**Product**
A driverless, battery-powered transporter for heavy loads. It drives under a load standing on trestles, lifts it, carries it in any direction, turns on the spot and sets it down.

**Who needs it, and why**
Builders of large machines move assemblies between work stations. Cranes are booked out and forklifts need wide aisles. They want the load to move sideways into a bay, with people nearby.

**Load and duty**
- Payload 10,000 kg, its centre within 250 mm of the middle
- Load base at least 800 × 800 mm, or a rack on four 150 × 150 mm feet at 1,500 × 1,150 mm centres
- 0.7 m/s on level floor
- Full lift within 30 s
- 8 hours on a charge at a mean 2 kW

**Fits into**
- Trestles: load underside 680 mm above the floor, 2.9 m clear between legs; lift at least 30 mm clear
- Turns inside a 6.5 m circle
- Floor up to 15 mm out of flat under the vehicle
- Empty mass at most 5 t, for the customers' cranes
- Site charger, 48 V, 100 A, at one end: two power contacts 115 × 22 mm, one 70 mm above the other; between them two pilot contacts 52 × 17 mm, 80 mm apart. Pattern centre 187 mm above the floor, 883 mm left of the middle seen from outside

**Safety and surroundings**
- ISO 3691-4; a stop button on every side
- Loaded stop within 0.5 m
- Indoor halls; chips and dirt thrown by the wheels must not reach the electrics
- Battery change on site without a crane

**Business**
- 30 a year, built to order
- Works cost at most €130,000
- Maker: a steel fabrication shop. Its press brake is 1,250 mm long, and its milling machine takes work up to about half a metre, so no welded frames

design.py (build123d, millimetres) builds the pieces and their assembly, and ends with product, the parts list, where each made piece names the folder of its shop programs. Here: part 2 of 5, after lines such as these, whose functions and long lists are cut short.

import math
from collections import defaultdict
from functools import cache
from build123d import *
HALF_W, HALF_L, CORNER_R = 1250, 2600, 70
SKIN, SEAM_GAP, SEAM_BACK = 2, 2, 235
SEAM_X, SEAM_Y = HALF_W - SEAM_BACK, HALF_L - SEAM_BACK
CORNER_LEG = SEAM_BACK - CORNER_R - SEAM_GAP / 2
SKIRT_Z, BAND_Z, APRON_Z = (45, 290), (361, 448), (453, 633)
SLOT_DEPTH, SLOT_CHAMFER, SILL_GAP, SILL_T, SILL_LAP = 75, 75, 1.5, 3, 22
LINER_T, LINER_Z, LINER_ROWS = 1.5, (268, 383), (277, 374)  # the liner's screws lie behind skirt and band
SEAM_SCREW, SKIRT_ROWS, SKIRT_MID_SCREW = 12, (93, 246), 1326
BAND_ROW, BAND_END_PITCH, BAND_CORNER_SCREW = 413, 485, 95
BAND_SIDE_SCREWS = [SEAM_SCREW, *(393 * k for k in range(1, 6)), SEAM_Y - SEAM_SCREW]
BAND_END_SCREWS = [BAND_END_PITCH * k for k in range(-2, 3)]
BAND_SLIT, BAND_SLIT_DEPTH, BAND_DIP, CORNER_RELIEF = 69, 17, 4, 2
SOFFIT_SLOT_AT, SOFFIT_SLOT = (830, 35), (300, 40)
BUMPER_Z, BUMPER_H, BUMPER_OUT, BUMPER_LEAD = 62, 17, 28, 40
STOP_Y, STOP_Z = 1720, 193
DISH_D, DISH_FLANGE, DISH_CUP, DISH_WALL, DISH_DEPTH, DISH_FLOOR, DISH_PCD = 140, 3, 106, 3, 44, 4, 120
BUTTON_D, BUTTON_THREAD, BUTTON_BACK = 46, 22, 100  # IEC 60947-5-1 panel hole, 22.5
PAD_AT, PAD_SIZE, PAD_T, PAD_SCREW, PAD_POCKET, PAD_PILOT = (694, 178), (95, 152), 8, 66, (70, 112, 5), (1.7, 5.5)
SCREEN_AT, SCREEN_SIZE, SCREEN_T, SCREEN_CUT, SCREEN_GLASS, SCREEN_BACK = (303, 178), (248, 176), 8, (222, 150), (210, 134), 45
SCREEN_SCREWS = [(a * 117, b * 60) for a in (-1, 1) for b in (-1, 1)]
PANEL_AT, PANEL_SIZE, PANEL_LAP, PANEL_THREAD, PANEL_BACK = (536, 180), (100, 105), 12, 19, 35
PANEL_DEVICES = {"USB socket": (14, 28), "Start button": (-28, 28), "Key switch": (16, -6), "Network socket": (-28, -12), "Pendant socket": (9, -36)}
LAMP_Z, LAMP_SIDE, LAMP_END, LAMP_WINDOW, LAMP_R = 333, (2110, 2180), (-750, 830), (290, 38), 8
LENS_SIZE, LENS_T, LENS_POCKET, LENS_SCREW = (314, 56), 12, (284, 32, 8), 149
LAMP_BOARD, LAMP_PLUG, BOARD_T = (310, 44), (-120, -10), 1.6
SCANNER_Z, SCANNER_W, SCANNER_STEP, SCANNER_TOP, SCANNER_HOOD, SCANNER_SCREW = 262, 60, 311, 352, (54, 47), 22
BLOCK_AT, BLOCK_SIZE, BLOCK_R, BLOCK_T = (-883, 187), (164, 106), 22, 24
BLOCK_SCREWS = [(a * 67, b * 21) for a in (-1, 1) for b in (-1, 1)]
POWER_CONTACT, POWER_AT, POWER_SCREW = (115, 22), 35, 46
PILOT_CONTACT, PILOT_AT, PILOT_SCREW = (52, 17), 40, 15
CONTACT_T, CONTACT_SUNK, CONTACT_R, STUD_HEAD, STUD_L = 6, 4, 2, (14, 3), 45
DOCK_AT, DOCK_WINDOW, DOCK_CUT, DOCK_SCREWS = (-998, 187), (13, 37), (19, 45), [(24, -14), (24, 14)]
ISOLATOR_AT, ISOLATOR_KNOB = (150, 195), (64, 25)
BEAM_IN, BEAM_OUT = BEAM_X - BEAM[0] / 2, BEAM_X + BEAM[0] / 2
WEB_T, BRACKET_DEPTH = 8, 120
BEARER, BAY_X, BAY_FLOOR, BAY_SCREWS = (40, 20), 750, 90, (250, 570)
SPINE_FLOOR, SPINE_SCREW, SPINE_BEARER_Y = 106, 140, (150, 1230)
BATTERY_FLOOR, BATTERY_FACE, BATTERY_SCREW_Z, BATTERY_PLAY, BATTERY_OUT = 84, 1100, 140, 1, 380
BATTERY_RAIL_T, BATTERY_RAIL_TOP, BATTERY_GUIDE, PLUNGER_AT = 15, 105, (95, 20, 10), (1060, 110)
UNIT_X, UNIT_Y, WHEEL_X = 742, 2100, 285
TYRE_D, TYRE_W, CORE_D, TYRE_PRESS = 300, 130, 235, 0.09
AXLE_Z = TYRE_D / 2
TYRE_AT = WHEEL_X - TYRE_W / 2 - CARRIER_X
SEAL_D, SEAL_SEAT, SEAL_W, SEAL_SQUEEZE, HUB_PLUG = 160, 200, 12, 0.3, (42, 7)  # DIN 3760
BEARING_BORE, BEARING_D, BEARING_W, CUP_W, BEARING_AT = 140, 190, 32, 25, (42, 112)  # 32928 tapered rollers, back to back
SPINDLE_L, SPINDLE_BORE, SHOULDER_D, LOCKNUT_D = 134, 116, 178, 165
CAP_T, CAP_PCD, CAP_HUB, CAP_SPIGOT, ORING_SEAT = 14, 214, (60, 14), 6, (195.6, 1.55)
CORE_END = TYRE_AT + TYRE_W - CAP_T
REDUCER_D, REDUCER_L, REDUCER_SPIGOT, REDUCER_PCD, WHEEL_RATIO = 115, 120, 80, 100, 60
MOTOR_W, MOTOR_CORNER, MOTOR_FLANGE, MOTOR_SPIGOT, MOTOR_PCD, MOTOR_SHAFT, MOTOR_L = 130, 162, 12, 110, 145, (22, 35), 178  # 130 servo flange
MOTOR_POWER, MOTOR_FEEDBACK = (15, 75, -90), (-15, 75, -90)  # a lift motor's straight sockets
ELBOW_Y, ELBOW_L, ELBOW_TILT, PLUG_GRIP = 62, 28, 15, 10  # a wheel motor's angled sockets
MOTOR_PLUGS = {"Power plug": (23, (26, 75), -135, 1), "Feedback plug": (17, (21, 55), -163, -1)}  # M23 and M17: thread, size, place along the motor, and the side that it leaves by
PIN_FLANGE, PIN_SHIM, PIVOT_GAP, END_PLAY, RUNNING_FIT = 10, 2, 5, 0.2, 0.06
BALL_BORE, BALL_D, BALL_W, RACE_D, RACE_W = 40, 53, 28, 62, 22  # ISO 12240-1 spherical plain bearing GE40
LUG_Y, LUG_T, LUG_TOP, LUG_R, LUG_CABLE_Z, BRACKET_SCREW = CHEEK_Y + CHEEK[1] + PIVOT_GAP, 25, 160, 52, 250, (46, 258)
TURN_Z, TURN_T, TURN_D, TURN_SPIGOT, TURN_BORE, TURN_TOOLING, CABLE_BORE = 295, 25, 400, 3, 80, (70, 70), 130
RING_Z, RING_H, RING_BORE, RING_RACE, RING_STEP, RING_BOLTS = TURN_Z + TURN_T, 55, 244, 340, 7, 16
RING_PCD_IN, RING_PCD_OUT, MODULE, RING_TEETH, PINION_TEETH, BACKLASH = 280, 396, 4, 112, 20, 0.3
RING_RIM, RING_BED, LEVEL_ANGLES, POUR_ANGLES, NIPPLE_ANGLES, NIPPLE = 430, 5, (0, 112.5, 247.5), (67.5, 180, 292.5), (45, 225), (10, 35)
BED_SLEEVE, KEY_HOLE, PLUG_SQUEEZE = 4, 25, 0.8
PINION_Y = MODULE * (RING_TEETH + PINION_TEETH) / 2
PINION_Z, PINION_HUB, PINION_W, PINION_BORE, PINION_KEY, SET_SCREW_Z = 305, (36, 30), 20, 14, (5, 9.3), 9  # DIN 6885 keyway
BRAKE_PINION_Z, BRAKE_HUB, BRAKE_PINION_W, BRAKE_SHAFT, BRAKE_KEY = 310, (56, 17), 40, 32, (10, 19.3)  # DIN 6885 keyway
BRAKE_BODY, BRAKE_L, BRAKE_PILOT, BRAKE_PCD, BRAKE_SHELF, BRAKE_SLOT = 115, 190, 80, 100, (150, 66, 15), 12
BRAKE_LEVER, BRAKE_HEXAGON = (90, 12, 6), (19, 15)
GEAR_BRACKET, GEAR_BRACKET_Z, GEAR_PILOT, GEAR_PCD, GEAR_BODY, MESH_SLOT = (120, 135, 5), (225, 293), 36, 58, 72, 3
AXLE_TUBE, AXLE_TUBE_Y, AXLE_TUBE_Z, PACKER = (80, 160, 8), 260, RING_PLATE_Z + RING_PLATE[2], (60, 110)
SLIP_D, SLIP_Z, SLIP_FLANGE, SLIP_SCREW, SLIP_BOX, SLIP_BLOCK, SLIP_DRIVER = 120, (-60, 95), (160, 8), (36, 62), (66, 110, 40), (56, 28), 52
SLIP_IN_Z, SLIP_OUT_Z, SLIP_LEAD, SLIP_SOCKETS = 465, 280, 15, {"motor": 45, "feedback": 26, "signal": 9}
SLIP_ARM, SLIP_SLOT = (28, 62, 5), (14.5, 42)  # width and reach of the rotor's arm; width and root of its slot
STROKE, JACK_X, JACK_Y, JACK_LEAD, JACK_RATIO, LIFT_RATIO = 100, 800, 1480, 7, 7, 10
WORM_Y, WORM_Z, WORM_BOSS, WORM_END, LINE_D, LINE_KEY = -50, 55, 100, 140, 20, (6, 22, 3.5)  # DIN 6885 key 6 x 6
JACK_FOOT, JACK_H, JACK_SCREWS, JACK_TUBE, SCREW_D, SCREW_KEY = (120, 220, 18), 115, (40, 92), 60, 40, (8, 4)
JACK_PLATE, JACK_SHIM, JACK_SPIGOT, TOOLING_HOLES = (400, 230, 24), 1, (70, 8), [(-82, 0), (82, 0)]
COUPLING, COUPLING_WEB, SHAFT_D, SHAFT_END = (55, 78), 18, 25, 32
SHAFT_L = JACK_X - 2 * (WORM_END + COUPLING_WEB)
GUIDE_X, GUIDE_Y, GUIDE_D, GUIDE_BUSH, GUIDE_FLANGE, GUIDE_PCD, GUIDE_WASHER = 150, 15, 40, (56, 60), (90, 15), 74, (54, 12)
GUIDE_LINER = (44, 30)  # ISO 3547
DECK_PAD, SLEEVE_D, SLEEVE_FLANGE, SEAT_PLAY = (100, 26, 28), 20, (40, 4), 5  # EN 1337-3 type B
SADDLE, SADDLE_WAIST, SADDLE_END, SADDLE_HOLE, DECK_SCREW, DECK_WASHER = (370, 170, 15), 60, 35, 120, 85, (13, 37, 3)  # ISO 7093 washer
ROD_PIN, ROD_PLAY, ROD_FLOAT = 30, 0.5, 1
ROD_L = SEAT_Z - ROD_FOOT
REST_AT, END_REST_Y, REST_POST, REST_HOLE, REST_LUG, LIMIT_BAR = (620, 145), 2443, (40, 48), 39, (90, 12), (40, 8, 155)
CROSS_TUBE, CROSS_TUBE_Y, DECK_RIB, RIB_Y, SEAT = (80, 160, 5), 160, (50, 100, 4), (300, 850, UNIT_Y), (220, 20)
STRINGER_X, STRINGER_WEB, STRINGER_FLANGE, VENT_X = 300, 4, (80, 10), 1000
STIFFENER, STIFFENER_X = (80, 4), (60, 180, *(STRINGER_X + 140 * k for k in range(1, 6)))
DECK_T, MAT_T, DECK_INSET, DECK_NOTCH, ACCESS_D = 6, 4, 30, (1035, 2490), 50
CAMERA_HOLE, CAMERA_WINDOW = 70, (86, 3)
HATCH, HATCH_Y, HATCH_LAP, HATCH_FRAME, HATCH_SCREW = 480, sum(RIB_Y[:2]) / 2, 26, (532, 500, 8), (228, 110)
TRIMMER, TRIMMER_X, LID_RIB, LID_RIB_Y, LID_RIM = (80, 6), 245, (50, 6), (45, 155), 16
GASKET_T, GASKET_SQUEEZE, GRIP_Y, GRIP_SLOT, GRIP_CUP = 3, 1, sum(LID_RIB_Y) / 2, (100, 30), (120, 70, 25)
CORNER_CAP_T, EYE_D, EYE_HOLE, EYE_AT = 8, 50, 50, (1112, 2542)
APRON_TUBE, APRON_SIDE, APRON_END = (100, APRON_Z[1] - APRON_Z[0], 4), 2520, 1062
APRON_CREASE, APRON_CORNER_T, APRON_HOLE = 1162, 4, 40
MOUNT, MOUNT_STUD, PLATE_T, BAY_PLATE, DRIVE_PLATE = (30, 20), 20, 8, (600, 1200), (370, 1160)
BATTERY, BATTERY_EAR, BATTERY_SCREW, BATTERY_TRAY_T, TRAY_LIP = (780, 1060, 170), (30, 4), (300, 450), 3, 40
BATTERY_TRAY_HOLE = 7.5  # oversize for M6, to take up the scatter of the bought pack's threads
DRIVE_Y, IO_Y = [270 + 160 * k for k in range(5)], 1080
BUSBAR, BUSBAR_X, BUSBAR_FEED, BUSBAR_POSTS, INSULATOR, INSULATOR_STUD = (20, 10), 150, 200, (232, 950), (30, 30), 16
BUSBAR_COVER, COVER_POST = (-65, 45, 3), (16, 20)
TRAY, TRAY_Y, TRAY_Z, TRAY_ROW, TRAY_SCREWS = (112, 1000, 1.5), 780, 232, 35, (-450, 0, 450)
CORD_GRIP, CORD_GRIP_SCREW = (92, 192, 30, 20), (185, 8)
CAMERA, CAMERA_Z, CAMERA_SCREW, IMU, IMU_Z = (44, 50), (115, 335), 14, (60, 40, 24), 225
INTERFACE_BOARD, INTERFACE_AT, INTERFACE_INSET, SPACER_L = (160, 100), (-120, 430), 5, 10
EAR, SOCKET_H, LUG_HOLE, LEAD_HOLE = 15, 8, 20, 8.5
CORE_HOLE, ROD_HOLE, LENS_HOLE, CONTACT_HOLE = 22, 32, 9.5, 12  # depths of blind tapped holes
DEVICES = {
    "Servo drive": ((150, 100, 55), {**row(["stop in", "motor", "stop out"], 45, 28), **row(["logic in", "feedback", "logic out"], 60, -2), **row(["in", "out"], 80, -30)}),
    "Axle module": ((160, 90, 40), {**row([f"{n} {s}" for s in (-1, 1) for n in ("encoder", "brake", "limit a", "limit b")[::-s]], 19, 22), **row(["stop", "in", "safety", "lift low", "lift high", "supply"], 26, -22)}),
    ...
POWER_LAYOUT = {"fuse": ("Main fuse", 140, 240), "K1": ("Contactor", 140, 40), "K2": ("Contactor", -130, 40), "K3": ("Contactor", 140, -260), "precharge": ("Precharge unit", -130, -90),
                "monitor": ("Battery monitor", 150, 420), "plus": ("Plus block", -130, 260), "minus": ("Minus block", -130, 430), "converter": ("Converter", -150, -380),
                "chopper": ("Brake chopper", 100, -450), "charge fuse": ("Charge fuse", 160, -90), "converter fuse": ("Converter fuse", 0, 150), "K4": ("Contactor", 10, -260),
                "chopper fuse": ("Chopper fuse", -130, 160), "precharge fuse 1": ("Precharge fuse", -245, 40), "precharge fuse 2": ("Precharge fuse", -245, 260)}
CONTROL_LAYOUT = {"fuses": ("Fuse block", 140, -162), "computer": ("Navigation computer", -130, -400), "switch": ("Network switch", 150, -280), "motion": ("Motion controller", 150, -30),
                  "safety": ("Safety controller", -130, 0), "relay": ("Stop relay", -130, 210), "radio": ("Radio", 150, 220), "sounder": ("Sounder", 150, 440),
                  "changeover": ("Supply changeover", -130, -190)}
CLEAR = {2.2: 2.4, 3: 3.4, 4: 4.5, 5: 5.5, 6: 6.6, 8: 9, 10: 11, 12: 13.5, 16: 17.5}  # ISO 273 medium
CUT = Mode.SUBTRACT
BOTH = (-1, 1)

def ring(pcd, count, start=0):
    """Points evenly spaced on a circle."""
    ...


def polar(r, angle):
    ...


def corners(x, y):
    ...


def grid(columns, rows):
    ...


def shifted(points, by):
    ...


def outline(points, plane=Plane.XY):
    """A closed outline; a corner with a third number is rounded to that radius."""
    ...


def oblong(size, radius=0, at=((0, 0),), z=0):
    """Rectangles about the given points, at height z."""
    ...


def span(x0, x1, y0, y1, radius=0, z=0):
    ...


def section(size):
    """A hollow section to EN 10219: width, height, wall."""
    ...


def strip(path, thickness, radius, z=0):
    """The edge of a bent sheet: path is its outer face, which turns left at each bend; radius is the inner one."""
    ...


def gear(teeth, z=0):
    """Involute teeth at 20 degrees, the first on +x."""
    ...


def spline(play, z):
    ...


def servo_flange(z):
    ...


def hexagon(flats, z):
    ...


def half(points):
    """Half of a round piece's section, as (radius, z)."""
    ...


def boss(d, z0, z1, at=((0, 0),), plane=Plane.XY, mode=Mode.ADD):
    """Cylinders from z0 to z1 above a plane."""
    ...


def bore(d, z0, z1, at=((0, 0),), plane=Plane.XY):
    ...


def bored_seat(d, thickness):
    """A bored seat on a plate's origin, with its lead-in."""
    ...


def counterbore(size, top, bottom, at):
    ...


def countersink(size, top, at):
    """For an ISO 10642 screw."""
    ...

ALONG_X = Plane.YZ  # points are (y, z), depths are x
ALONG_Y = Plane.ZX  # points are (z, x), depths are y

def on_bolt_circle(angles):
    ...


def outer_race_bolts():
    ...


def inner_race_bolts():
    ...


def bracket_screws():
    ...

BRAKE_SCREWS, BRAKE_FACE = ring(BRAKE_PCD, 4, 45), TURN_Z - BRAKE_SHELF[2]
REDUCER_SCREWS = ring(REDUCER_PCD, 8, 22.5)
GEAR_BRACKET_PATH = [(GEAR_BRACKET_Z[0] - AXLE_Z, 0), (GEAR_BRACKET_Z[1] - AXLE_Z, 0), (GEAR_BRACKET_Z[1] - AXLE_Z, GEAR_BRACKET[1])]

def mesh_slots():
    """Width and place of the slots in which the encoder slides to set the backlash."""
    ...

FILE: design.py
def make_gear_bracket():
    """Drawn on the lug's outer face, about the rocker pin: y up, z outward."""
    width, _, t = GEAR_BRACKET
    top, out = GEAR_BRACKET_Z[1] - AXLE_Z, PINION_Y - LUG_Y - LUG_T
    with BuildPart() as bracket:
        extrude(Plane.YZ * strip(GEAR_BRACKET_PATH, t, t), amount=width / 2, both=True)
        bore(LUG_HOLE, 0, t, [(0, LUG_CABLE_Z - AXLE_Z)])
        bore(CLEAR[8], 0, t, bracket_screws())
        with BuildSketch(ALONG_Y.offset(top)):
            for slot, x, y in mesh_slots():
                with Locations((out + x, y)):
                    SlotCenterToCenter(MESH_SLOT, slot)
        extrude(amount=-t, mode=CUT)
    return bracket.part


def pinion(hub, width, shaft, key):
    with BuildPart() as wheel:
        boss(hub[0], 0, hub[1])
        extrude(gear(PINION_TEETH, hub[1]), amount=width, dir=(0, 0, 1))
        bore(shaft, 0, hub[1] + width)
        extrude(span(0, key[1], -key[0] / 2, key[0] / 2), amount=hub[1] + width, mode=CUT)
        bore(5, -hub[0], 0, [(0, SET_SCREW_Z)], ALONG_X)
    return wheel.part


def make_pinion():
    return pinion(PINION_HUB, PINION_W, PINION_BORE, PINION_KEY)


def make_brake_pinion():
    return pinion(BRAKE_HUB, BRAKE_PINION_W, BRAKE_SHAFT, BRAKE_KEY)


# ---------------------------------------------------------------- lift
KEY_AT = SHAFT_L / 2 - 4 - LINE_KEY[1] / 2


def make_cross_shaft():
    end, r = SHAFT_L / 2, (LINE_D - 0.02) / 2
    side = [(r - 0.5, end), (r, end - 0.5), (r, end - SHAFT_END), (SHAFT_D / 2, end - SHAFT_END)]
    with BuildPart() as shaft:
        revolve(half([(0, end), *side, *[(x, -z) for x, z in side[::-1]], (0, -end)]), Axis.Z)
        with BuildSketch(ALONG_Y.offset(LINE_D / 2 - LINE_KEY[2])):
            with Locations((-KEY_AT, 0), (KEY_AT, 0)):
                SlotOverall(LINE_KEY[1], LINE_KEY[0])
        extrude(amount=LINE_D, mode=CUT)
    return shaft.part


GUIDES, GUIDE_SCREWS = [(side * GUIDE_X, GUIDE_Y) for side in BOTH], ring(GUIDE_PCD, 3, 90)
DECK_SCREWS = [(side * DECK_SCREW, 0) for side in BOTH]


def yoke(size, waist, end):
    """Wide round a jack, and narrow at both its guides."""
    side = [(waist, -size[1] / 2, 15), (size[0] / 2, GUIDE_Y - end, 25), (size[0] / 2, GUIDE_Y + end, 25), (waist, size[1] / 2, 15)]
    return outline(side + [(-x, y, r) for x, y, r in side[::-1]])


def make_jack_plate():
    """Holds a jack and both its guides parallel, in pilots at the saddle's pitch."""
    t = JACK_PLATE[2]
    with BuildPart() as plate:
        extrude(yoke(JACK_PLATE, JACK_FOOT[0] / 2 + 5, GUIDE_FLANGE[0] / 2 + 10), amount=t)
        bored_seat(JACK_SPIGOT[0], t)
        with Locations(*GUIDES):
            bored_seat(GUIDE_BUSH[0], t)
        bore(CLEAR[16], 0, t, corners(*JACK_SCREWS))
        bore(CLEAR[6], 0, t, TOOLING_HOLES)
        bore(8, 0, t, [p for guide in GUIDES for p in shifted(GUIDE_SCREWS, guide)])
    return plate.part


def make_jack_shim():
    """Lies under the jack's foot alone, so that the table's bow doesn't bend the jack plate."""
    with BuildPart() as shim:
        extrude(oblong(JACK_FOOT, 12), amount=JACK_SHIM)
        bore(JACK_SPIGOT[0], 0, JACK_SHIM)
        bore(CLEAR[16], 0, JACK_SHIM, corners(*JACK_SCREWS))
    return shim.part


def guide_bush_section():
    """It reaches as far above its jack plate's face as below."""
    r, outer, end, (rim, flange) = GUIDE_LINER[0] / 2, (GUIDE_BUSH[0] - RUNNING_FIT / 2) / 2, GUIDE_BUSH[1], GUIDE_FLANGE
    return [(r + 1, -end), (outer - 1, -end), (outer, 1 - end), (outer, 0), (rim / 2, 0), (rim / 2, flange), (outer, flange), (outer, end - 1), (outer - 1, end), (r + 1, end), (r, end - 1), (r, 1 - end)]


def make_guide_bush():
    """A self-lubricating liner is pressed into each end."""
    with BuildPart() as bush:
        revolve(half(guide_bush_section()), Axis.Z)
        bore(CLEAR[8], 0, GUIDE_FLANGE[1], GUIDE_SCREWS)
    return bush.part


ROD_SHOULDER = ROD_L - SADDLE[2] - ROD_FLOAT


def make_guide_rod():
    """It hangs in the saddle by a pin with play, so that the deck's slope doesn't bend it."""
    with BuildPart() as rod:
        boss(GUIDE_D, 0, ROD_SHOULDER)
        chamfer(rod.edges().filter_by(GeomType.CIRCLE), 1)
        boss(ROD_PIN, ROD_SHOULDER, ROD_L)
        chamfer(rod.edges().group_by(Axis.Z)[-1], 1)
        bore(12, 0, ROD_HOLE)
        bore(12, ROD_L - ROD_HOLE, ROD_L)
    return rod.part


def make_stop_washer():
    with BuildPart() as washer:
        boss(GUIDE_WASHER[0], 0, GUIDE_WASHER[1])
        bore(CLEAR[12], 0, GUIDE_WASHER[1])
    return washer.part


def make_saddle():
    """Clamped under a deck seat where its rods run free, it leads the deck's side loads into them. It clears the jack and the pad."""
    with BuildPart() as saddle:
        extrude(yoke(SADDLE, SADDLE_WAIST, SADDLE_END), amount=SADDLE[2])
        bore(SADDLE_HOLE, 0, SADDLE[2])
        with Locations(*GUIDES):
            bored_seat(ROD_PIN + 2 * ROD_PLAY, SADDLE[2])
        bore(12, 0, SADDLE[2], DECK_SCREWS)
    return saddle.part


SLEEVE_L = DECK_PAD[2] + SEAT[1]


def make_deck_sleeve():
    """Screwed down on a jack's head, it keeps pad and deck on, and leaves them free sideways."""
    with BuildPart() as sleeve:
        boss(SLEEVE_D, 0, SLEEVE_L)
        boss(SLEEVE_FLANGE[0], SLEEVE_L, SLEEVE_L + SLEEVE_FLANGE[1])
        bore(CLEAR[12], 0, SLEEVE_L + SLEEVE_FLANGE[1])
    return sleeve.part


# ---------------------------------------------------------------- deck
def apron(length):
    with BuildPart() as tube:
        extrude(section(APRON_TUBE), amount=length, both=True)
        bore(APRON_HOLE, APRON_TUBE[0] / 2 - APRON_TUBE[2], APRON_TUBE[0] / 2, plane=ALONG_X)
    return tube.part


def make_side_apron():
    return apron(APRON_SIDE)


def make_end_apron():
    return apron(APRON_END)


APRON_CHAMFER = HALF_L - APRON_SIDE
APRON_CORNER_PATH = [(APRON_CHAMFER - 3, 3 - APRON_CHAMFER), (0, 0), (APRON_END - APRON_CREASE, 0)]


def make_apron_corner():
    """Drawn about its crease."""
    with BuildPart() as plate:
        extrude(strip(APRON_CORNER_PATH, APRON_CORNER_T, APRON_CORNER_T + 1), amount=APRON_TUBE[1] / 2, both=True)
    return plate.part


def make_corner_cap():
    """Ties a side apron to an end apron; drawn about the corner's crease"""
    inner, t = HALF_W - APRON_TUBE[0] - APRON_CREASE, APRON_CORNER_T
    start, heel, back = APRON_END - APRON_CREASE, t * math.sqrt(2), -APRON_TUBE[0] - 20
    with BuildPart() as plate:
        extrude(outline([(start, back), (inner, back), (inner, -APRON_CHAMFER), (APRON_CHAMFER - heel, -APRON_CHAMFER), (t - heel, -t, t + 2), (start, -t)]), amount=CORNER_CAP_T / 2, both=True)
        bore(26, -CORNER_CAP_T, CORNER_CAP_T, [(EYE_AT[0] - APRON_CREASE, EYE_AT[1] - HALF_L)])
    return plate.part


def make_eye_socket():
    """Takes an M24 lifting eye. It is welded to both caps, which take a slanting sling's moment in their planes"""
    with BuildPart() as socket:
        boss(EYE_D, 2 * CORNER_CAP_T - APRON_TUBE[1], 0)
        bore(24, -EYE_HOLE, 0)
    return socket.part


def cross_member(size):
    with BuildPart() as tube:
        extrude(section(size), amount=HALF_W - APRON_TUBE[0], both=True)
        bore(6.6, -size[1] / 2, size[2] - size[1] / 2, [(VENT_X, 0)], ALONG_Y)  # vent
    return tube.part


def make_cross_tube():
    return cross_member(CROSS_TUBE)


def make_deck_rib():
    return cross_member(DECK_RIB)


# Two stringers carry the ribs to the jacks' cross tubes: 10 t on 800 x 800 in the middle gives 140 MPa and 6 of sag
STRINGER_END = JACK_Y - CROSS_TUBE_Y - CROSS_TUBE[0] / 2


def make_stringer_web():
    """Its top edge lies on y = 0, and is notched for the ribs."""
    ribs = [(side * y, 0) for side in BOTH for y in RIB_Y[:2]]
    with BuildPart() as web:
        extrude(span(-STRINGER_END, STRINGER_END, -CROSS_TUBE[1], 0), amount=STRINGER_WEB / 2, both=True)
        extrude(oblong((DECK_RIB[0] + 1, 2 * DECK_RIB[1]), 2 * DECK_RIB[2], ribs), amount=STRINGER_WEB, both=True, mode=CUT)
    return web.part


def make_stringer_flange():
    """Laps under both cross tubes; its top lies on z = 0."""
    with BuildPart() as bar:
        extrude(oblong((STRINGER_FLANGE[0], 2 * (JACK_Y - CROSS_TUBE_Y + 20))), amount=-STRINGER_FLANGE[1])
    return bar.part


# Stiffeners lie 140 apart at most between the inner cross tubes: a foot of 150 x 150 with 3.87 t gives them 294 MPa
STIFFENER_SPANS = {"Middle stiffener": (DECK_RIB[0] / 2 - RIB_Y[0], RIB_Y[0] - DECK_RIB[0] / 2), "Inner stiffener": (RIB_Y[0] + DECK_RIB[0] / 2, RIB_Y[1] - DECK_RIB[0] / 2),
                   "Outer stiffener": (RIB_Y[1] + DECK_RIB[0] / 2, STRINGER_END)}


def on_edge(size, start, end):
    """A flat that stands on edge from start to end; its top edge lies on y = 0."""
    with BuildPart() as flat:
        extrude(span(start, end, -size[0], 0), amount=size[1] / 2, both=True)
    return flat.part


def make_middle_stiffener():
    return on_edge(STIFFENER, *STIFFENER_SPANS["Middle stiffener"])


def make_inner_stiffener():
    return on_edge(STIFFENER, *STIFFENER_SPANS["Inner stiffener"])


def make_outer_stiffener():
    return on_edge(STIFFENER, *STIFFENER_SPANS["Outer stiffener"])


def make_hatch_trimmer():
    """Carries a bay's hatch frame from rib to rib, just beyond the ends of the lid's ribs"""
    return on_edge(TRIMMER, -HATCH_FRAME[1] / 2, HATCH_FRAME[1] / 2)


def make_rest_lug():
    """Stands behind an end apron, over a rest"""
    with BuildPart() as bar:
        extrude(oblong((REST_LUG[0], APRON_TUBE[1])), amount=REST_LUG[1] / 2, both=True)
    return bar.part


def make_deck_seat():
    """Lies on a jack's pad. Its wide holes take up the welding's error"""
    with BuildPart() as seat:
        extrude(oblong((SEAT[0], 2 * CROSS_TUBE_Y - CROSS_TUBE[0])), amount=SEAT[1])
        bore(SLEEVE_D + 2 * SEAT_PLAY, 0, SEAT[1])
        bore(12 + 2 * SEAT_PLAY, 0, SEAT[1], DECK_SCREWS)
    return seat.part


BAY_HATCHES, UNIT_HATCHES = grid((0, -BAY_X), (-HATCH_Y, HATCH_Y)), grid((-UNIT_X, UNIT_X), [UNIT_Y])
CAMERA_Y = (WEB_T + CAMERA[0]) / 2


def deck_middle(thickness, camera):
    with BuildPart() as plate:
        extrude(oblong((2 * (HALF_W - DECK_INSET), 2 * RIB_Y[1] - SEAM_GAP)), amount=thickness)
        bore(camera, 0, thickness, [(0, CAMERA_Y)])
        extrude(oblong((HATCH, HATCH), 12, BAY_HATCHES), amount=thickness, mode=CUT)
    return plate.part

def deck_end(thickness):
    edge = [(HALF_W - DECK_INSET, RIB_Y[1] + SEAM_GAP / 2), (HALF_W - DECK_INSET, DECK_NOTCH[1]), (*DECK_NOTCH, 10), (DECK_NOTCH[0], HALF_L - DECK_INSET)]
    with BuildPart() as plate:
        extrude(outline(edge + [(-p[0], *p[1:]) for p in edge[::-1]]), amount=thickness)
        bore(ACCESS_D, 0, thickness, [(a * JACK_X + b * DECK_SCREW, JACK_Y) for a in BOTH for b in (-1, 0, 1)])
        extrude(oblong((HATCH, HATCH), 12, UNIT_HATCHES), amount=thickness, mode=CUT)
    return plate.part


def make_deck_middle_plate():
    return deck_middle(DECK_T, CAMERA_HOLE)


def make_deck_end_plate():
    return deck_end(DECK_T)


def make_middle_mat():
    return deck_middle(MAT_T, CAMERA_WINDOW[0] + 2 * SEAM_GAP)


def make_end_mat():
    return deck_end(MAT_T)


def make_camera_window():
    """Lies below the mat's top"""
    with BuildPart() as pane:
        boss(CAMERA_WINDOW[0], 0, CAMERA_WINDOW[1])
    return pane.part


# Hatches lie over the servo drives, the power and control bays and each drive unit
HATCH_LID, HATCH_OPENING, LID_RISE = [HATCH - 2 * SEAM_GAP] * 2, [HATCH - 2 * HATCH_LAP] * 2, GASKET_T - GASKET_SQUEEZE
HATCH_SCREWS, GRIPS = corners(*HATCH_SCREW) + corners(*HATCH_SCREW[::-1]), grid([0], (-GRIP_Y, GRIP_Y))


def hatch_frame(start):
    with BuildPart() as frame:
        extrude(span(-HATCH_FRAME[0] / 2, HATCH_FRAME[0] / 2, start, HATCH_FRAME[1] / 2, 5), amount=HATCH_FRAME[2])
        extrude(oblong(HATCH_OPENING, 30), amount=HATCH_FRAME[2], mode=CUT)
        bore(6, 0, HATCH_FRAME[2], HATCH_SCREWS)
    return frame.part


def make_hatch_frame():
    return hatch_frame(-HATCH_FRAME[1] / 2)


def make_half_frame():
    """Over a drive unit, one lies on each side of the rib."""
    return hatch_frame(DECK_RIB[0] / 2 + 1)


def make_hatch_lid():
    with BuildPart() as lid:
        extrude(oblong(HATCH_LID, 10), amount=DECK_T)
        extrude(oblong(GRIP_SLOT, 12, GRIPS), amount=DECK_T, mode=CUT)
        countersink(6, DECK_T, HATCH_SCREWS)
    return lid.part


def make_lid_rib():
    """Four span the opening: a foot of 150 x 150 with 3.87 t gives them 294 MPa, and the lid 387, so both are S700MC."""
    return on_edge(LID_RIB, SEAM_GAP - HATCH_OPENING[0] / 2, HATCH_OPENING[0] / 2 - SEAM_GAP)


def make_lid_rim():
    """The lid bears on it, so that no load crushes the gasket."""
    with BuildPart() as rim:
        extrude(oblong(HATCH_LID, 10), amount=LID_RISE)
        extrude(oblong([size - 2 * LID_RIM for size in HATCH_LID], 38), amount=LID_RISE, mode=CUT)
        bore(CLEAR[6], 0, LID_RISE, HATCH_SCREWS)
    return rim.part


def make_hatch_mat():
    with BuildPart() as mat:
        extrude(oblong(HATCH_LID, 10), amount=MAT_T - LID_RISE)
        extrude(oblong(GRIP_SLOT, 12, GRIPS), amount=MAT_T, mode=CUT)
        bore(14, 0, MAT_T, HATCH_SCREWS)
    return mat.part


def make_hatch_gasket():
    """Closed-cell foam inside the lid's rim, squeezed by a third."""
    with BuildPart() as gasket:
        extrude(oblong([size - 2 * LID_RIM - 1 for size in HATCH_LID], 37.5), amount=GASKET_T)
        extrude(oblong(HATCH_OPENING, 30), amount=GASKET_T, mode=CUT)
    return gasket.part


def make_grip_cup():
    """Shuts a lid's hand slot from below; the fingers lift on the lid itself."""
    with BuildPart() as cup:
        extrude(oblong(GRIP_CUP, 12), amount=-GRIP_CUP[2])
        extrude(oblong([size + 20 for size in GRIP_CUP], 12), amount=-2)
        extrude(oblong([size - 4 for size in GRIP_CUP], 10), amount=2 - GRIP_CUP[2], mode=CUT)
    return cup.part


# ---------------------------------------------------------------- covers
# Flat covers are drawn as seen from outside: x along the face from its middle, y the height above the floor.
SIDE_SPAN = (SEAM_GAP / 2, SEAM_Y - SEAM_GAP / 2)
END_SPAN = (SEAM_GAP / 2 - SEAM_X, SEAM_X - SEAM_GAP / 2)
SIDE_COLUMNS = (SEAM_SCREW, SKIRT_MID_SCREW, SEAM_Y - SEAM_SCREW)
END_COLUMNS = (SEAM_SCREW - SEAM_X, SEAM_X - SEAM_SCREW)
CORNER_COLUMN = SEAM_BACK - CORNER_R - SEAM_SCREW
PAD_SCREWS = [(0, side * PAD_SCREW) for side in BOTH]


def dish_holes(u):
    bore(DISH_CUP + 1, 0, SKIN, [(u, STOP_Z)])
    bore(CLEAR[3], 0, SKIN, shifted(ring(DISH_PCD, 4), (u, STOP_Z)))


def side_skirt(controls=False, isolator=False):
    with BuildPart() as skirt:
        extrude(span(*SIDE_SPAN, *SKIRT_Z), amount=SKIN)
        bore(CLEAR[5], 0, SKIN, grid(SIDE_COLUMNS, SKIRT_ROWS))
        dish_holes(STOP_Y)
        bore(CLEAR[2.2], 0, SKIN, shifted(PAD_SCREWS, PAD_AT))
        bore(LEAD_HOLE, 0, SKIN, [PAD_AT])  # for the aerial's lead
        bore(LEAD_HOLE + 1.5, 0, SKIN, [(BUMPER_LEAD, BUMPER_Z)])  # round the bush of the bumper's lead
        if controls:
            extrude(oblong(SCREEN_CUT, 3, [SCREEN_AT]), amount=SKIN, mode=CUT)
            bore(CLEAR[4], 0, SKIN, shifted(SCREEN_SCREWS, SCREEN_AT))
            extrude(oblong(PANEL_SIZE, 3, [PANEL_AT]), amount=SKIN, mode=CUT)
        if isolator:
            bore(ISOLATOR_KNOB[0] + 4, 0, SKIN, [ISOLATOR_AT])
    return skirt.part


def make_side_skirt():
    return side_skirt()


def make_screen_skirt():
    return side_skirt(controls=True)


def make_isolator_skirt():
    return side_skirt(isolator=True)


def end_skirt(charger):
    with BuildPart() as skirt:
        extrude(span(*END_SPAN, *SKIRT_Z), amount=SKIN)
        bore(CLEAR[5], 0, SKIN, grid(END_COLUMNS, SKIRT_ROWS))
        dish_holes(0)
        if charger:
            extrude(oblong([size + 2 for size in BLOCK_SIZE], BLOCK_R + 1, [BLOCK_AT]), amount=SKIN, mode=CUT)
            extrude(oblong(DOCK_CUT, 4, [DOCK_AT]), amount=SKIN, mode=CUT)
    return skirt.part


def make_rear_skirt():
    return end_skirt(False)


def make_front_skirt():
    return end_skirt(True)


def band(ends, screws):
    with BuildPart() as strip_:
        extrude(span(*ends, *BAND_Z), amount=SKIN)
        bore(CLEAR[5], 0, SKIN, grid(screws, [BAND_ROW]))
    return strip_.part


def make_side_band():
    return band(SIDE_SPAN, BAND_SIDE_SCREWS)


def make_end_band():
    return band(END_SPAN, BAND_END_SCREWS)


# Skirts and bands are longer than the brake, so each has two angles spot-welded behind it for its return flange
SILL_PATH = [(0, SILL_LAP), (0, 0), (SLOT_DEPTH - SILL_GAP - SKIN, 0)]
SIDE_SILL_L, END_SILL_L = SEAM_Y / 2 - SEAM_GAP, SEAM_X - SEAM_GAP
END_OPENING = (SOFFIT_SLOT_AT[0] - SEAM_X / 2, SOFFIT_SLOT_AT[1] - SKIN)
SIDE_OPENING = (LAMP_SIDE[0] - SEAM_Y * 3 / 4, END_OPENING[1])


def sill(length, opening=None):
    """Floor or ceiling of the scanner slot, along its own z; x is the depth behind the cover."""
    with BuildPart() as angle:
        extrude(strip(SILL_PATH, SILL_T, SILL_T), amount=length / 2, both=True)
        if opening:
            extrude(ALONG_Y * oblong(SOFFIT_SLOT, 5, [opening]), amount=SILL_T, both=True, mode=CUT)
    return angle.part


def make_side_sill():
    return sill(SIDE_SILL_L)


def make_end_sill():
    return sill(END_SILL_L)


def make_end_soffit():
    return sill(END_SILL_L, END_OPENING)


def make_side_soffit():
    return sill(SIDE_SILL_L, SIDE_OPENING)


CORNER_PATH = [(CORNER_R, -CORNER_LEG), (CORNER_R, CORNER_R), (-CORNER_LEG, CORNER_R)]


def corner_wall(z0, z1, relief, screws, slits=False):
    with BuildPart() as wall:
        extrude(strip(CORNER_PATH, SKIN, CORNER_R - SKIN, z0), amount=z1 - z0)
        extrude(span(0, 2 * CORNER_R, 0, 2 * CORNER_R, z=relief), amount=CORNER_RELIEF, mode=CUT)
        bore(CLEAR[5], 0, CORNER_R, [(-u, z) for u, z in screws], ALONG_X)
        bore(CLEAR[5], 0, CORNER_R, [(z, -u) for u, z in screws], ALONG_Y)
        if slits:
            extrude(span(-BAND_SLIT, 2 * CORNER_R, -BAND_SLIT, 2 * CORNER_R, z=z1), amount=-BAND_DIP, mode=CUT)
            extrude(oblong((10, SEAM_GAP), 0, [(CORNER_R, -BAND_SLIT)], z1), amount=-BAND_SLIT_DEPTH, mode=CUT)
            extrude(oblong((SEAM_GAP, 10), 0, [(-BAND_SLIT, CORNER_R)], z1), amount=-BAND_SLIT_DEPTH, mode=CUT)
    return wall.part


def make_skirt_corner():
    top = SKIRT_Z[1] - SKIN
    return corner_wall(SKIRT_Z[0], top, top - CORNER_RELIEF, grid([CORNER_COLUMN], SKIRT_ROWS))


def make_band_corner():
    foot = BAND_Z[0] + SKIN
    return corner_wall(foot, BAND_Z[1], foot, grid([CORNER_COLUMN, BAND_CORNER_SCREW], [BAND_ROW]), slits=True)


def liner_corner_path(gap=0):
    face = CORNER_R - SLOT_DEPTH + gap
    return [(face, -CORNER_LEG), (face, face - SLOT_CHAMFER), (face - SLOT_CHAMFER, face), (-CORNER_LEG, face)]


def corner_sill(scanner):
    with BuildPart() as flange:
        extrude(outline([(CORNER_R, -CORNER_LEG), (CORNER_R, CORNER_R, CORNER_R), (-CORNER_LEG, CORNER_R), *liner_corner_path(SILL_GAP)[::-1]]), amount=SKIN)
        if scanner:
            side = SCANNER_W / 2 + 2
            extrude(Rot(0, 0, 45) * span(-4 * side, side, -side, side, 8), amount=SKIN, mode=CUT)
    return flange.part


def make_corner_sill():
    return corner_sill(False)


def make_scanner_sill():
    return corner_sill(True)


def liner(ends, columns, lamps):
    with BuildPart() as sheet:
        extrude(span(*ends, *LINER_Z), amount=LINER_T)
        bore(CLEAR[5], 0, LINER_T, grid(columns, LINER_ROWS))
        extrude(oblong(LAMP_WINDOW, LAMP_R, grid(lamps, [LAMP_Z])), amount=LINER_T, mode=CUT)
    return sheet.part


def make_scanner_side_liner():
    return liner(SIDE_SPAN, SIDE_COLUMNS, LAMP_SIDE[:1])


def make_plain_side_liner():
    return liner(SIDE_SPAN, SIDE_COLUMNS, LAMP_SIDE[1:])


def make_end_liner():
    return liner(END_SPAN, END_COLUMNS, LAMP_END)


def make_corner_liner():
    with BuildPart() as sheet:
        extrude(strip(liner_corner_path(), LINER_T, LINER_T, LINER_Z[0]), amount=LINER_Z[1] - LINER_Z[0])
        bore(CLEAR[5], -20, 0, [(-CORNER_COLUMN, z) for z in LINER_ROWS], ALONG_X)
        bore(CLEAR[5], -20, 0, [(z, -CORNER_COLUMN) for z in LINER_ROWS], ALONG_Y)
    return sheet.part


# ---------------------------------------------------------------- fittings; z points out of the face that carries them
LENS_SCREWS = [(side * LENS_SCREW, 0) for side in BOTH]


def make_lamp_lens():
    with BuildPart() as lens:
        extrude(oblong(LENS_SIZE, 4), amount=-LENS_T)
        extrude(oblong([size - 1 for size in LAMP_WINDOW], LAMP_R - 0.5), amount=LINER_T)
        extrude(oblong(LENS_POCKET, 7, z=-LENS_T), amount=LENS_POCKET[2], mode=CUT)
        bore(3, -LENS_T, LENS_HOLE - LENS_T, LENS_SCREWS)
    return lens.part


def make_lamp_board():
    with BuildPart() as board:
        extrude(oblong(LAMP_BOARD), amount=BOARD_T)
        bore(3.2, 0, BOARD_T, LENS_SCREWS)
    return board.part


DISH_KNEE, DISH_FLAT = 25, 34


def dish_sections():
    """The dish from its hole to its rim outside, then back to its hole inside."""
    cup, hole = DISH_CUP / 2, BUTTON_THREAD / 2 + 0.25
    floor = -DISH_DEPTH - DISH_FLOOR
    return ([(hole, floor), (DISH_FLAT + 1, floor), (cup, -DISH_KNEE - 1), (cup, 0), (DISH_D / 2, 0), (DISH_D / 2, DISH_FLANGE - 1), (DISH_D / 2 - 1, DISH_FLANGE)],
            [(cup - DISH_WALL + 1, DISH_FLANGE), (cup - DISH_WALL, DISH_FLANGE - 1), (cup - DISH_WALL, -DISH_KNEE), (DISH_FLAT, -DISH_DEPTH), (hole, -DISH_DEPTH)])


def make_stop_dish():
    with BuildPart() as dish:
        revolve(half(sum(dish_sections(), [])), Axis.Z)
        countersink(3, DISH_FLANGE, ring(DISH_PCD, 4))
    return dish.part


def make_aerial_cover():
    with BuildPart() as cover:
        extrude(oblong(PAD_SIZE, 6), amount=PAD_T)
        chamfer(cover.edges().group_by(Axis.Z)[-1], 1)
        extrude(oblong(PAD_POCKET, 7), amount=PAD_POCKET[2], mode=CUT)
        bore(PAD_PILOT[0], 0, PAD_PILOT[1], PAD_SCREWS)
    return cover.part


def make_switch_plate():
    with BuildPart() as plate:
        extrude(oblong([size + 2 * PANEL_LAP for size in PANEL_SIZE], 4), amount=SKIN)
        bore(PANEL_THREAD + 0.3, 0, SKIN, list(PANEL_DEVICES.values()))
    return plate.part


POWER_CONTACTS = [(0, side * POWER_AT) for side in BOTH]
PILOT_CONTACTS = [(side * PILOT_AT, 0) for side in BOTH]
CONTACT_SCREWS = [(side * POWER_SCREW, y) for side in BOTH for _, y in POWER_CONTACTS] + [(side * (PILOT_AT + PILOT_SCREW), 0) for side in BOTH]
PILOT_TERMINALS = [(side * (PILOT_AT - PILOT_SCREW), 0) for side in BOTH]


def make_charging_block():
    floor = BLOCK_T - CONTACT_SUNK
    with BuildPart() as block:
        extrude(oblong(BLOCK_SIZE, BLOCK_R), amount=BLOCK_T)
        chamfer(block.edges().group_by(Axis.Z)[-1], 1)
        for size, places in ((POWER_CONTACT, POWER_CONTACTS), (PILOT_CONTACT, PILOT_CONTACTS)):
            extrude(oblong([s + 0.4 for s in size], CONTACT_R + 0.2, places, floor), amount=CONTACT_SUNK, mode=CUT)
        counterbore(6, BLOCK_T, 0, BLOCK_SCREWS)
        bore(8.5, 0, floor, POWER_CONTACTS)
        bore(CLEAR[3], 0, floor, PILOT_TERMINALS)
        bore(3, floor - CONTACT_HOLE, floor, CONTACT_SCREWS)
    return block.part


def make_power_contact():
    with BuildPart() as contact:
        extrude(oblong(POWER_CONTACT, CONTACT_R), amount=CONTACT_T)
        countersink(3, CONTACT_T, [(side * POWER_SCREW, 0) for side in BOTH])
        bore(8.5, 0, CONTACT_T)
        bore(STUD_HEAD[0], CONTACT_T - STUD_HEAD[1], CONTACT_T)
    return contact.part


def make_pilot_contact():
    with BuildPart() as contact:
        extrude(oblong(PILOT_CONTACT, CONTACT_R), amount=CONTACT_T)
        countersink(3, CONTACT_T, [(side * PILOT_SCREW, 0) for side in BOTH])
    return contact.part


def make_contact_stud():
    """M8; its head is soldered flush into a power contact."""
    with BuildPart() as stud:
        boss(STUD_HEAD[0] - 0.1, 0, STUD_HEAD[1])
        boss(8, -STUD_L, 0)
        chamfer(stud.edges().group_by(Axis.Z)[0], 0.8)
    return stud.part


# ---------------------------------------------------------------- electrical plates
def device_screws(piece):
    return [(0, side * (DEVICES[piece][0][1] + EAR) / 2) for side in BOTH]


def interface_screws():
    return corners(*(size / 2 - INTERFACE_INSET for size in INTERFACE_BOARD))


def bay_plate(layout, spacers=()):
    with BuildPart() as plate:
        extrude(oblong(BAY_PLATE, 10), amount=PLATE_T)
        bore(CLEAR[8], 0, PLATE_T, corners(*BAY_SCREWS))
        bore(5, 0, PLATE_T, [p for piece, *at in layout.values() for p in shifted(device_screws(piece), at)])
        if spacers:
            bore(3, 0, PLATE_T, spacers)
    return plate.part


def make_power_plate():
    return bay_plate(POWER_LAYOUT)


def make_control_plate():
    return bay_plate(CONTROL_LAYOUT, shifted(interface_screws(), INTERFACE_AT))


DRIVE_MOUNTS = grid((-SPINE_SCREW, SPINE_SCREW), SPINE_BEARER_Y)
DRIVE_LAYOUT = [*(("Servo drive", 0, y) for y in DRIVE_Y), ("Axle module", 0, IO_Y)]


def make_drive_plate():
    with BuildPart() as plate:
        extrude(oblong(DRIVE_PLATE, 10, [(0, sum(SPINE_BEARER_Y) / 2)]), amount=PLATE_T)
        bore(CLEAR[8], 0, PLATE_T, DRIVE_MOUNTS)
        bore(5, 0, PLATE_T, [p for piece, *at in DRIVE_LAYOUT for p in shifted(device_screws(piece), at)])
        bore(CLEAR[6], 0, PLATE_T, grid((-BUSBAR_X, BUSBAR_X), BUSBAR_POSTS))
    return plate.part


def make_busbar():
    with BuildPart() as bar:
        extrude(span(-BUSBAR[0] / 2, BUSBAR[0] / 2, BUSBAR_FEED - 15, BUSBAR_POSTS[1] + 15), amount=BUSBAR[1])
        bore(CLEAR[6], 0, BUSBAR[1], grid([0], BUSBAR_POSTS))
        bore(6, 0, BUSBAR[1], grid([0], DRIVE_Y))
        bore(8, 0, BUSBAR[1], [(0, BUSBAR_FEED)])
    return bar.part


def make_busbar_cover():
    """Roofs a busbar and its lugs, from the drives to the main beam; the feed's lug wears a boot."""
    with BuildPart() as cover:
        extrude(span(*BUSBAR_COVER[:2], BUSBAR_POSTS[0] - 15, BUSBAR_POSTS[1] + 35, 5), amount=BUSBAR_COVER[2] / 2, both=True)
        bore(CLEAR[6], -BUSBAR_COVER[2], BUSBAR_COVER[2], grid([0], BUSBAR_POSTS))
    return cover.part


TRAY_PATH = [(-TRAY[0], 25), (-TRAY[0], 0), (0, 0), (0, 50)]
GRIP_AT = (TRAY[1] - CORD_GRIP[2]) / 2
GRIP_SCREWS = [(CORD_GRIP_SCREW[0] - BEAM_IN, side * CORD_GRIP_SCREW[1]) for side in BOTH]


def make_cable_tray():
    """Along its own z, y up; its high side lies on a main beam at x = 0."""
    _, length, t = TRAY
    with BuildPart() as tray:
        extrude(strip(TRAY_PATH, t, t), amount=length / 2, both=True)
        bore(CLEAR[6], -t, 0, [(TRAY_ROW, z) for z in TRAY_SCREWS], ALONG_X)
        bore(CLEAR[4], 0, t, [(end * GRIP_AT + z, x) for end in BOTH for x, z in GRIP_SCREWS], ALONG_Y)
    return tray.part


BATTERY_TRAY_W, BATTERY_X = BATTERY[1] + 18, BATTERY_FACE - BATTERY[0] / 2
BATTERY_RAIL_Y = BATTERY_TRAY_W / 2 + BATTERY_PLAY + BATTERY_RAIL_T / 2
BATTERY_TRAY_PATH = [(side * BATTERY_TRAY_W / 2, z) for side, z in ((-1, TRAY_LIP), (-1, 0), (1, 0), (1, TRAY_LIP))]
OUT_SLOT, OUT_SLOT_AT = (8, BATTERY_OUT + 12), (PLUNGER_AT[1] - BATTERY_FLOOR, PLUNGER_AT[0] - BATTERY_X - BATTERY_OUT / 2)


def make_battery_tray():
    """Along its own z, y up. The plunger runs in the slot of one lip, and stops it while its weight is still over the rollers."""
    with BuildPart() as tray:
        extrude(strip(BATTERY_TRAY_PATH, BATTERY_TRAY_T, BATTERY_TRAY_T + 1), amount=BATTERY[0] / 2, both=True)
        bore(BATTERY_TRAY_HOLE, 0, BATTERY_TRAY_T, corners(*BATTERY_SCREW), ALONG_Y)
        extrude(ALONG_X * oblong(OUT_SLOT, 3, [OUT_SLOT_AT]), amount=BATTERY_TRAY_W, mode=CUT)
    return tray.part


def make_interface_board():
    with BuildPart() as board:
        extrude(oblong(INTERFACE_BOARD), amount=BOARD_T)
        bore(3.2, 0, BOARD_T, interface_screws())
    return board.part


# ---------------------------------------------------------------- bought: drive train but for the tyre
def make_tyre():
    band = (CORE_D - TYRE_PRESS) / 2
    with BuildPart() as tyre:
        revolve(half([(band, TYRE_AT), (TYRE_D / 2, TYRE_AT, 4), (TYRE_D / 2, TYRE_AT + TYRE_W, 4), (band, TYRE_AT + TYRE_W)]), Axis.Z)
    return tyre.part


def make_bearing_cone():
    """Inner ring with its rollers; the back face lies on z = 0."""
    with BuildPart() as cone:
        revolve(half([(BEARING_BORE / 2 + 2, 0), (82, 0), (88, BEARING_W - CUP_W), (81.5, BEARING_W), (BEARING_BORE / 2, BEARING_W), (BEARING_BORE / 2, 2)]), Axis.Z)
    return cone.part


def make_bearing_cup():
    with BuildPart() as cup:
        revolve(half([(88.05, BEARING_W - CUP_W), (BEARING_D / 2, BEARING_W - CUP_W), (BEARING_D / 2, BEARING_W - 1.5), (BEARING_D / 2 - 1.5, BEARING_W), (81.55, BEARING_W)]), Axis.Z)
    return cup.part


def make_hub_seal():
    """Its back lies on z = 0, its lip 3 from the open face."""
    lip, outer = SEAL_D / 2 - SEAL_SQUEEZE, (SEAL_SEAT + SEAL_SQUEEZE) / 2
    with BuildPart() as seal:
        revolve(half([(lip + 2, 0), (outer, 0), (outer, SEAL_W), (outer - 2, SEAL_W), (outer - 2, 2), (lip + 4, 2), (lip + 4, SEAL_W - 1), (lip + 1.5, SEAL_W - 1), (lip, SEAL_W - 2.5), (lip, SEAL_W - 3.5), (lip + 2, 5)]), Axis.Z)
    return seal.part


def make_pivot_ball():
    with BuildPart() as ball:
        Sphere(BALL_D / 2)
        boss(RACE_D, -BALL_W / 2, BALL_W / 2, mode=Mode.INTERSECT)
        bore(BALL_BORE, -BALL_W, BALL_W)
    return ball.part


def make_pivot_race():
    with BuildPart() as race_:
        boss(RACE_D, -RACE_W / 2, RACE_W / 2)
        chamfer(race_.edges().filter_by(GeomType.CIRCLE), 1)
        Sphere((BALL_D + RUNNING_FIT) / 2, mode=CUT)
    return race_.part


def make_hub_plug():
    """Shuts the drive cap's spline, which would let the grease out. Its steel shell and rubber skin are drawn as one"""
    with BuildPart() as plug:
        boss(HUB_PLUG[0] + SEAL_SQUEEZE, -HUB_PLUG[1], 0)
        bore(HUB_PLUG[0] - 4, -HUB_PLUG[1], -2)
    return plug.part


def make_locknut():
    height = SPINDLE_L - BEARING_AT[1]
    with BuildPart() as nut:
        boss(LOCKNUT_D, 0, height)
        bore(BEARING_BORE, 0, height)
        with PolarLocations(LOCKNUT_D / 2, 4):
            Box(10, 12, 2 * height, mode=CUT)
    return nut.part


def make_cap_o_ring():
    with BuildPart() as seal:
        Torus(BEARING_D / 2 + 1, 1)
    return seal.part


def elbow(plug):
    """A wheel motor's angled socket; z runs along its plug."""
    _, _, z, side = MOTOR_PLUGS[plug]
    along, up = polar(1, ELBOW_TILT)
    return Plane((0, ELBOW_Y, z), (0, 0, 1), (side * along, up, 0))


def motor_stator(angled):
    """Flange face on z = 0; brake and encoder lie in the slim rear housing."""
    with BuildPart() as motor:
        extrude(servo_flange(0), amount=-MOTOR_FLANGE)
        boss(MOTOR_SPIGOT, 0, 3)
        boss(MOTOR_W - 4, -118, 0)
        extrude(oblong((MOTOR_W, 56)), amount=-118)
        extrude(oblong((56, MOTOR_W)), amount=-118)
        boss(96, -MOTOR_L, -118)
        if angled:
            for plug, (thread, _, z, _) in MOTOR_PLUGS.items():
                extrude(ALONG_Y * oblong([thread + 3] * 2, 3, [(z, 0)]), amount=ELBOW_Y + thread / 2 + 3)
                boss(thread, 0, ELBOW_L, plane=elbow(plug))
        else:
            for (x, y, z), d in ((MOTOR_POWER, 24), (MOTOR_FEEDBACK, 16)):
                boss(d, 0, y, [(z, x)], ALONG_Y)
        bore(CLEAR[8], -MOTOR_FLANGE, 0, ring(MOTOR_PCD, 4, 45))
        bore(MOTOR_SHAFT[0] + 0.1, -160, 3)
        bore(71, -105.05, -19.95)
        bore(81, -136.05, -127.95)
    return motor.part


def make_wheel_motor():
    """Its angled sockets stand on the rear housing, and pass through the carrier's bore."""
    return motor_stator(True)


def make_lift_motor():
    return motor_stator(False)


def make_motor_plug(name):
    """Its mouth lies on z = 0."""
    thread, (d, length), _, _ = MOTOR_PLUGS[name]
    with BuildPart() as plug:
        boss(d, 0, length)
        chamfer(plug.edges().group_by(Axis.Z)[-1], 3)
        bore(thread, 0, PLUG_GRIP)
    return plug.part


def make_motor_rotor():
    with BuildPart() as rotor:
        boss(MOTOR_SHAFT[0], -159, MOTOR_SHAFT[1])
        extrude(span(0, MOTOR_SHAFT[0] / 2 + 2.5, 0.01 - LINE_KEY[0] / 2, LINE_KEY[0] / 2 - 0.01, z=7), amount=25)  # DIN 6885 key 6 x 6
        boss(70, -105, -20)
        boss(80, -136, -128)  # brake disc
    return rotor.part


def motor_seat(z):
    """The flange of a gearbox that takes a motor on its underside at z."""
    extrude(servo_flange(z), amount=MOTOR_FLANGE - 1)
    bore(MOTOR_SPIGOT, z, z + 3.5)
    bore(8, z, z + MOTOR_FLANGE - 1, ring(MOTOR_PCD, 4, 45))
    bore(56.1, z + 19.95, z + 30.05)


def make_reducer_case():
    with BuildPart() as case:
        boss(REDUCER_D, -1, REDUCER_L)
        boss(REDUCER_SPIGOT - 0.03, REDUCER_L, REDUCER_L + 4)
        motor_seat(-MOTOR_FLANGE)
        bore(44.1, -MOTOR_FLANGE, 30.05)
        bore(84, 30.05, 95.05)
        bore(45.1, 95, REDUCER_L + 4)
        bore(8, REDUCER_L - 20, REDUCER_L, REDUCER_SCREWS)
    return case.part


def input_hub(z, top):
    """The keyed hub that takes a motor's shaft, the motor's face being at z."""
    with BuildPart() as hub:
        boss(44, z + 5, top)
        boss(56, z + 20, z + 30)  # its bearing
        bore(MOTOR_SHAFT[0] + 0.02, z, z + MOTOR_SHAFT[1] + 1)
        extrude(span(0, MOTOR_SHAFT[0] / 2 + 2.8, -LINE_KEY[0] / 2, LINE_KEY[0] / 2, z=z), amount=MOTOR_SHAFT[1] + 1, mode=CUT)
    return hub.part


def make_reducer_input():
    return input_hub(-MOTOR_FLANGE, 30)


def make_reducer_output():
    start = CORE_END - CAP_HUB[1] - 1
    with BuildPart() as shaft:
        boss(83, 30.5, 95)
        boss(45, 95, start)
        extrude(spline(0.04, start), amount=CAP_HUB[1] + CAP_T - HUB_PLUG[1] + 1)
    return shaft.part

def race(outer):
    """The raceway between the rings of the slewing bearing, its balls drawn with the inner ring."""
    r = RING_RACE / 2 + 0.05 * outer
    return [(r, RING_STEP * outer), (r, RING_H / 2 - 8), (r + 8, RING_H / 2), (r, RING_H / 2 + 8), (r, RING_H - RING_STEP * (1 - outer))]


RING_BOLT_SEAT = RING_H - RING_STEP - 13


def make_ring_inner():
    with BuildPart() as inner:
        revolve(half([(RING_BORE / 2 + 1, 0), *race(0), (RING_BORE / 2, RING_H - RING_STEP), (RING_BORE / 2, 1)]), Axis.Z)
        bore(CLEAR[12], 0, RING_H, inner_race_bolts())
        bore(20, RING_BOLT_SEAT, RING_H, inner_race_bolts())
    return inner.part


def make_ring_outer():
    with BuildPart() as outer:
        extrude(gear(RING_TEETH, RING_STEP), amount=RING_H - 2 * RING_STEP, dir=(0, 0, 1))
        boss(RING_RIM, RING_STEP, RING_H)
        boss(NIPPLE[0], RING_H, RING_H + NIPPLE[1], on_bolt_circle(NIPPLE_ANGLES))  # grease nipples, which stand up through the ring plate
        revolve(half([(0, RING_STEP), *race(1), (0, RING_H)]), Axis.Z, mode=CUT)
        bore(12, RING_H - 30, RING_H, outer_race_bolts())
    return outer.part


GEAR_FACE = GEAR_BRACKET_Z[1] - GEAR_BRACKET[2]
GEAR_SOCKET = (0, -GEAR_BODY / 2 - SOCKET_H, LUG_CABLE_Z - GEAR_FACE)


BRAKE_SOCKET = (0, -BRAKE_BODY / 2 - SOCKET_H, LUG_CABLE_Z - BRAKE_FACE)


def steering_unit(body, pilot, shaft, plug):
    """The head of an encoder or a geared brake, hanging under its flange."""
    boss(body, -55, 0)
    boss(pilot[0], 0, pilot[1])
    boss(14, plug[1], 0, [(plug[2], 0)], ALONG_Y)
    bore(shaft + 0.1, -30, pilot[1])
    bore(shaft + 16.1, -30.05, -19.95)


def make_encoder_case():
    with BuildPart() as case:
        boss(58, -66, -55)
        steering_unit(GEAR_BODY, (GEAR_PILOT, GEAR_BRACKET[2]), PINION_BORE, GEAR_SOCKET)
        bore(5, -10, 0, ring(GEAR_PCD, 4, 45))
    return case.part


def make_brake_case():
    """Its lever releases it by hand, and a spanner on the hexagon of its fast shaft then winds the unit round. Both are drawn with the case"""
    with BuildPart() as case:
        boss(BRAKE_BODY, -110, -55)
        boss(95, -BRAKE_L, -110)
        extrude(span(0, BRAKE_LEVER[0], -BRAKE_LEVER[1] / 2, BRAKE_LEVER[1] / 2, 2, 20 - BRAKE_L), amount=BRAKE_LEVER[2])
        extrude(hexagon(BRAKE_HEXAGON[0], -BRAKE_L), amount=-BRAKE_HEXAGON[1])
        steering_unit(BRAKE_BODY, (BRAKE_PILOT - RUNNING_FIT / 2, BRAKE_SHELF[2]), BRAKE_SHAFT, BRAKE_SOCKET)
        bore(10, -20, 0, BRAKE_SCREWS)
    return case.part


def keyed_shaft(d, key, seat, length):
    """Its pinion stands on a collar at the height of seat."""
    with BuildPart() as shaft:
        boss(d - 0.02, -20, seat + length)
        boss(d + 16, -30, -20)
        boss(d + 8, seat - 10, seat)
        extrude(span(0, key[1] - 0.3, 0.01 - key[0] / 2, key[0] / 2 - 0.01, z=seat + 5), amount=length - 10)
    return shaft.part


def make_encoder_shaft():
    return keyed_shaft(PINION_BORE, PINION_KEY, PINION_Z - GEAR_FACE, PINION_HUB[1] + PINION_W)


def make_brake_shaft():
    return keyed_shaft(BRAKE_SHAFT, BRAKE_KEY, BRAKE_PINION_Z - BRAKE_FACE, BRAKE_HUB[1] + BRAKE_PINION_W)


def make_slip_ring():
    """Its flange lies on z = 0, and its sockets face -x."""
    level = SLIP_IN_Z - AXLE_TUBE_Z
    with BuildPart() as stator:
        boss(SLIP_D, *SLIP_Z)
        boss(CABLE_BORE - 1, -10, 0)
        boss(SLIP_FLANGE[0], 0, SLIP_FLANGE[1])
        extrude(span(-SLIP_BOX[0], 0, -SLIP_BOX[1] / 2, SLIP_BOX[1] / 2, 4, level), amount=SLIP_BOX[2] / 2, both=True)
        boss(16, -SLIP_BOX[0] - SOCKET_H, 0, [(side * y, level) for side in BOTH for y in SLIP_SOCKETS.values()], ALONG_X)
        bore(CLEAR[6], 0, SLIP_FLANGE[1], corners(*SLIP_SCREW))
        bore(60.1, SLIP_Z[0], 0)
        bore(80.1, -0.05, 70.05)
    return stator.part


def make_slip_rotor():
    """One screw head on the turning plate drives it, loose in the radial slot of its arm, so that it runs on its own axis. Its leads leave the block below."""
    block, arm = SLIP_OUT_Z - AXLE_TUBE_Z, RING_Z + TURN_SPIGOT + 2 - AXLE_TUBE_Z
    with BuildPart() as rotor:
        boss(80, 0, 70)
        boss(60, block, 0)
        extrude(oblong([SLIP_BLOCK[0]] * 2, 8, z=block), amount=SLIP_BLOCK[1] / 2, both=True)
        extrude(span(-SLIP_ARM[0] / 2, SLIP_ARM[0] / 2, 0, SLIP_ARM[1], 2, arm), amount=SLIP_ARM[2])
        extrude(span(-SLIP_SLOT[0] / 2, SLIP_SLOT[0] / 2, SLIP_SLOT[1], SLIP_ARM[1], z=arm), amount=SLIP_ARM[2], mode=CUT)
    return rotor.part


def stud_mount(size, thread, stud, tapped=False):
    """A buffer or post that stands on z = 0, with a stud below and perhaps a tapped hole above."""
    with BuildPart() as mount:
        boss(size[0], 0, size[1])
        boss(thread, -stud, 0)
        if tapped:
            bore(thread, size[1] - min(10, 2.5 * thread), size[1])
    return mount.part


def make_access_plug():
    """Shuts a key hole in a ring plate; its collar lies on z = 0."""
    with BuildPart() as plug:
        boss(KEY_HOLE + PLUG_SQUEEZE, -10, 0)
        boss(KEY_HOLE + 5, 0, 2)
        bore(KEY_HOLE - 5, -10, 0)
    return plug.part
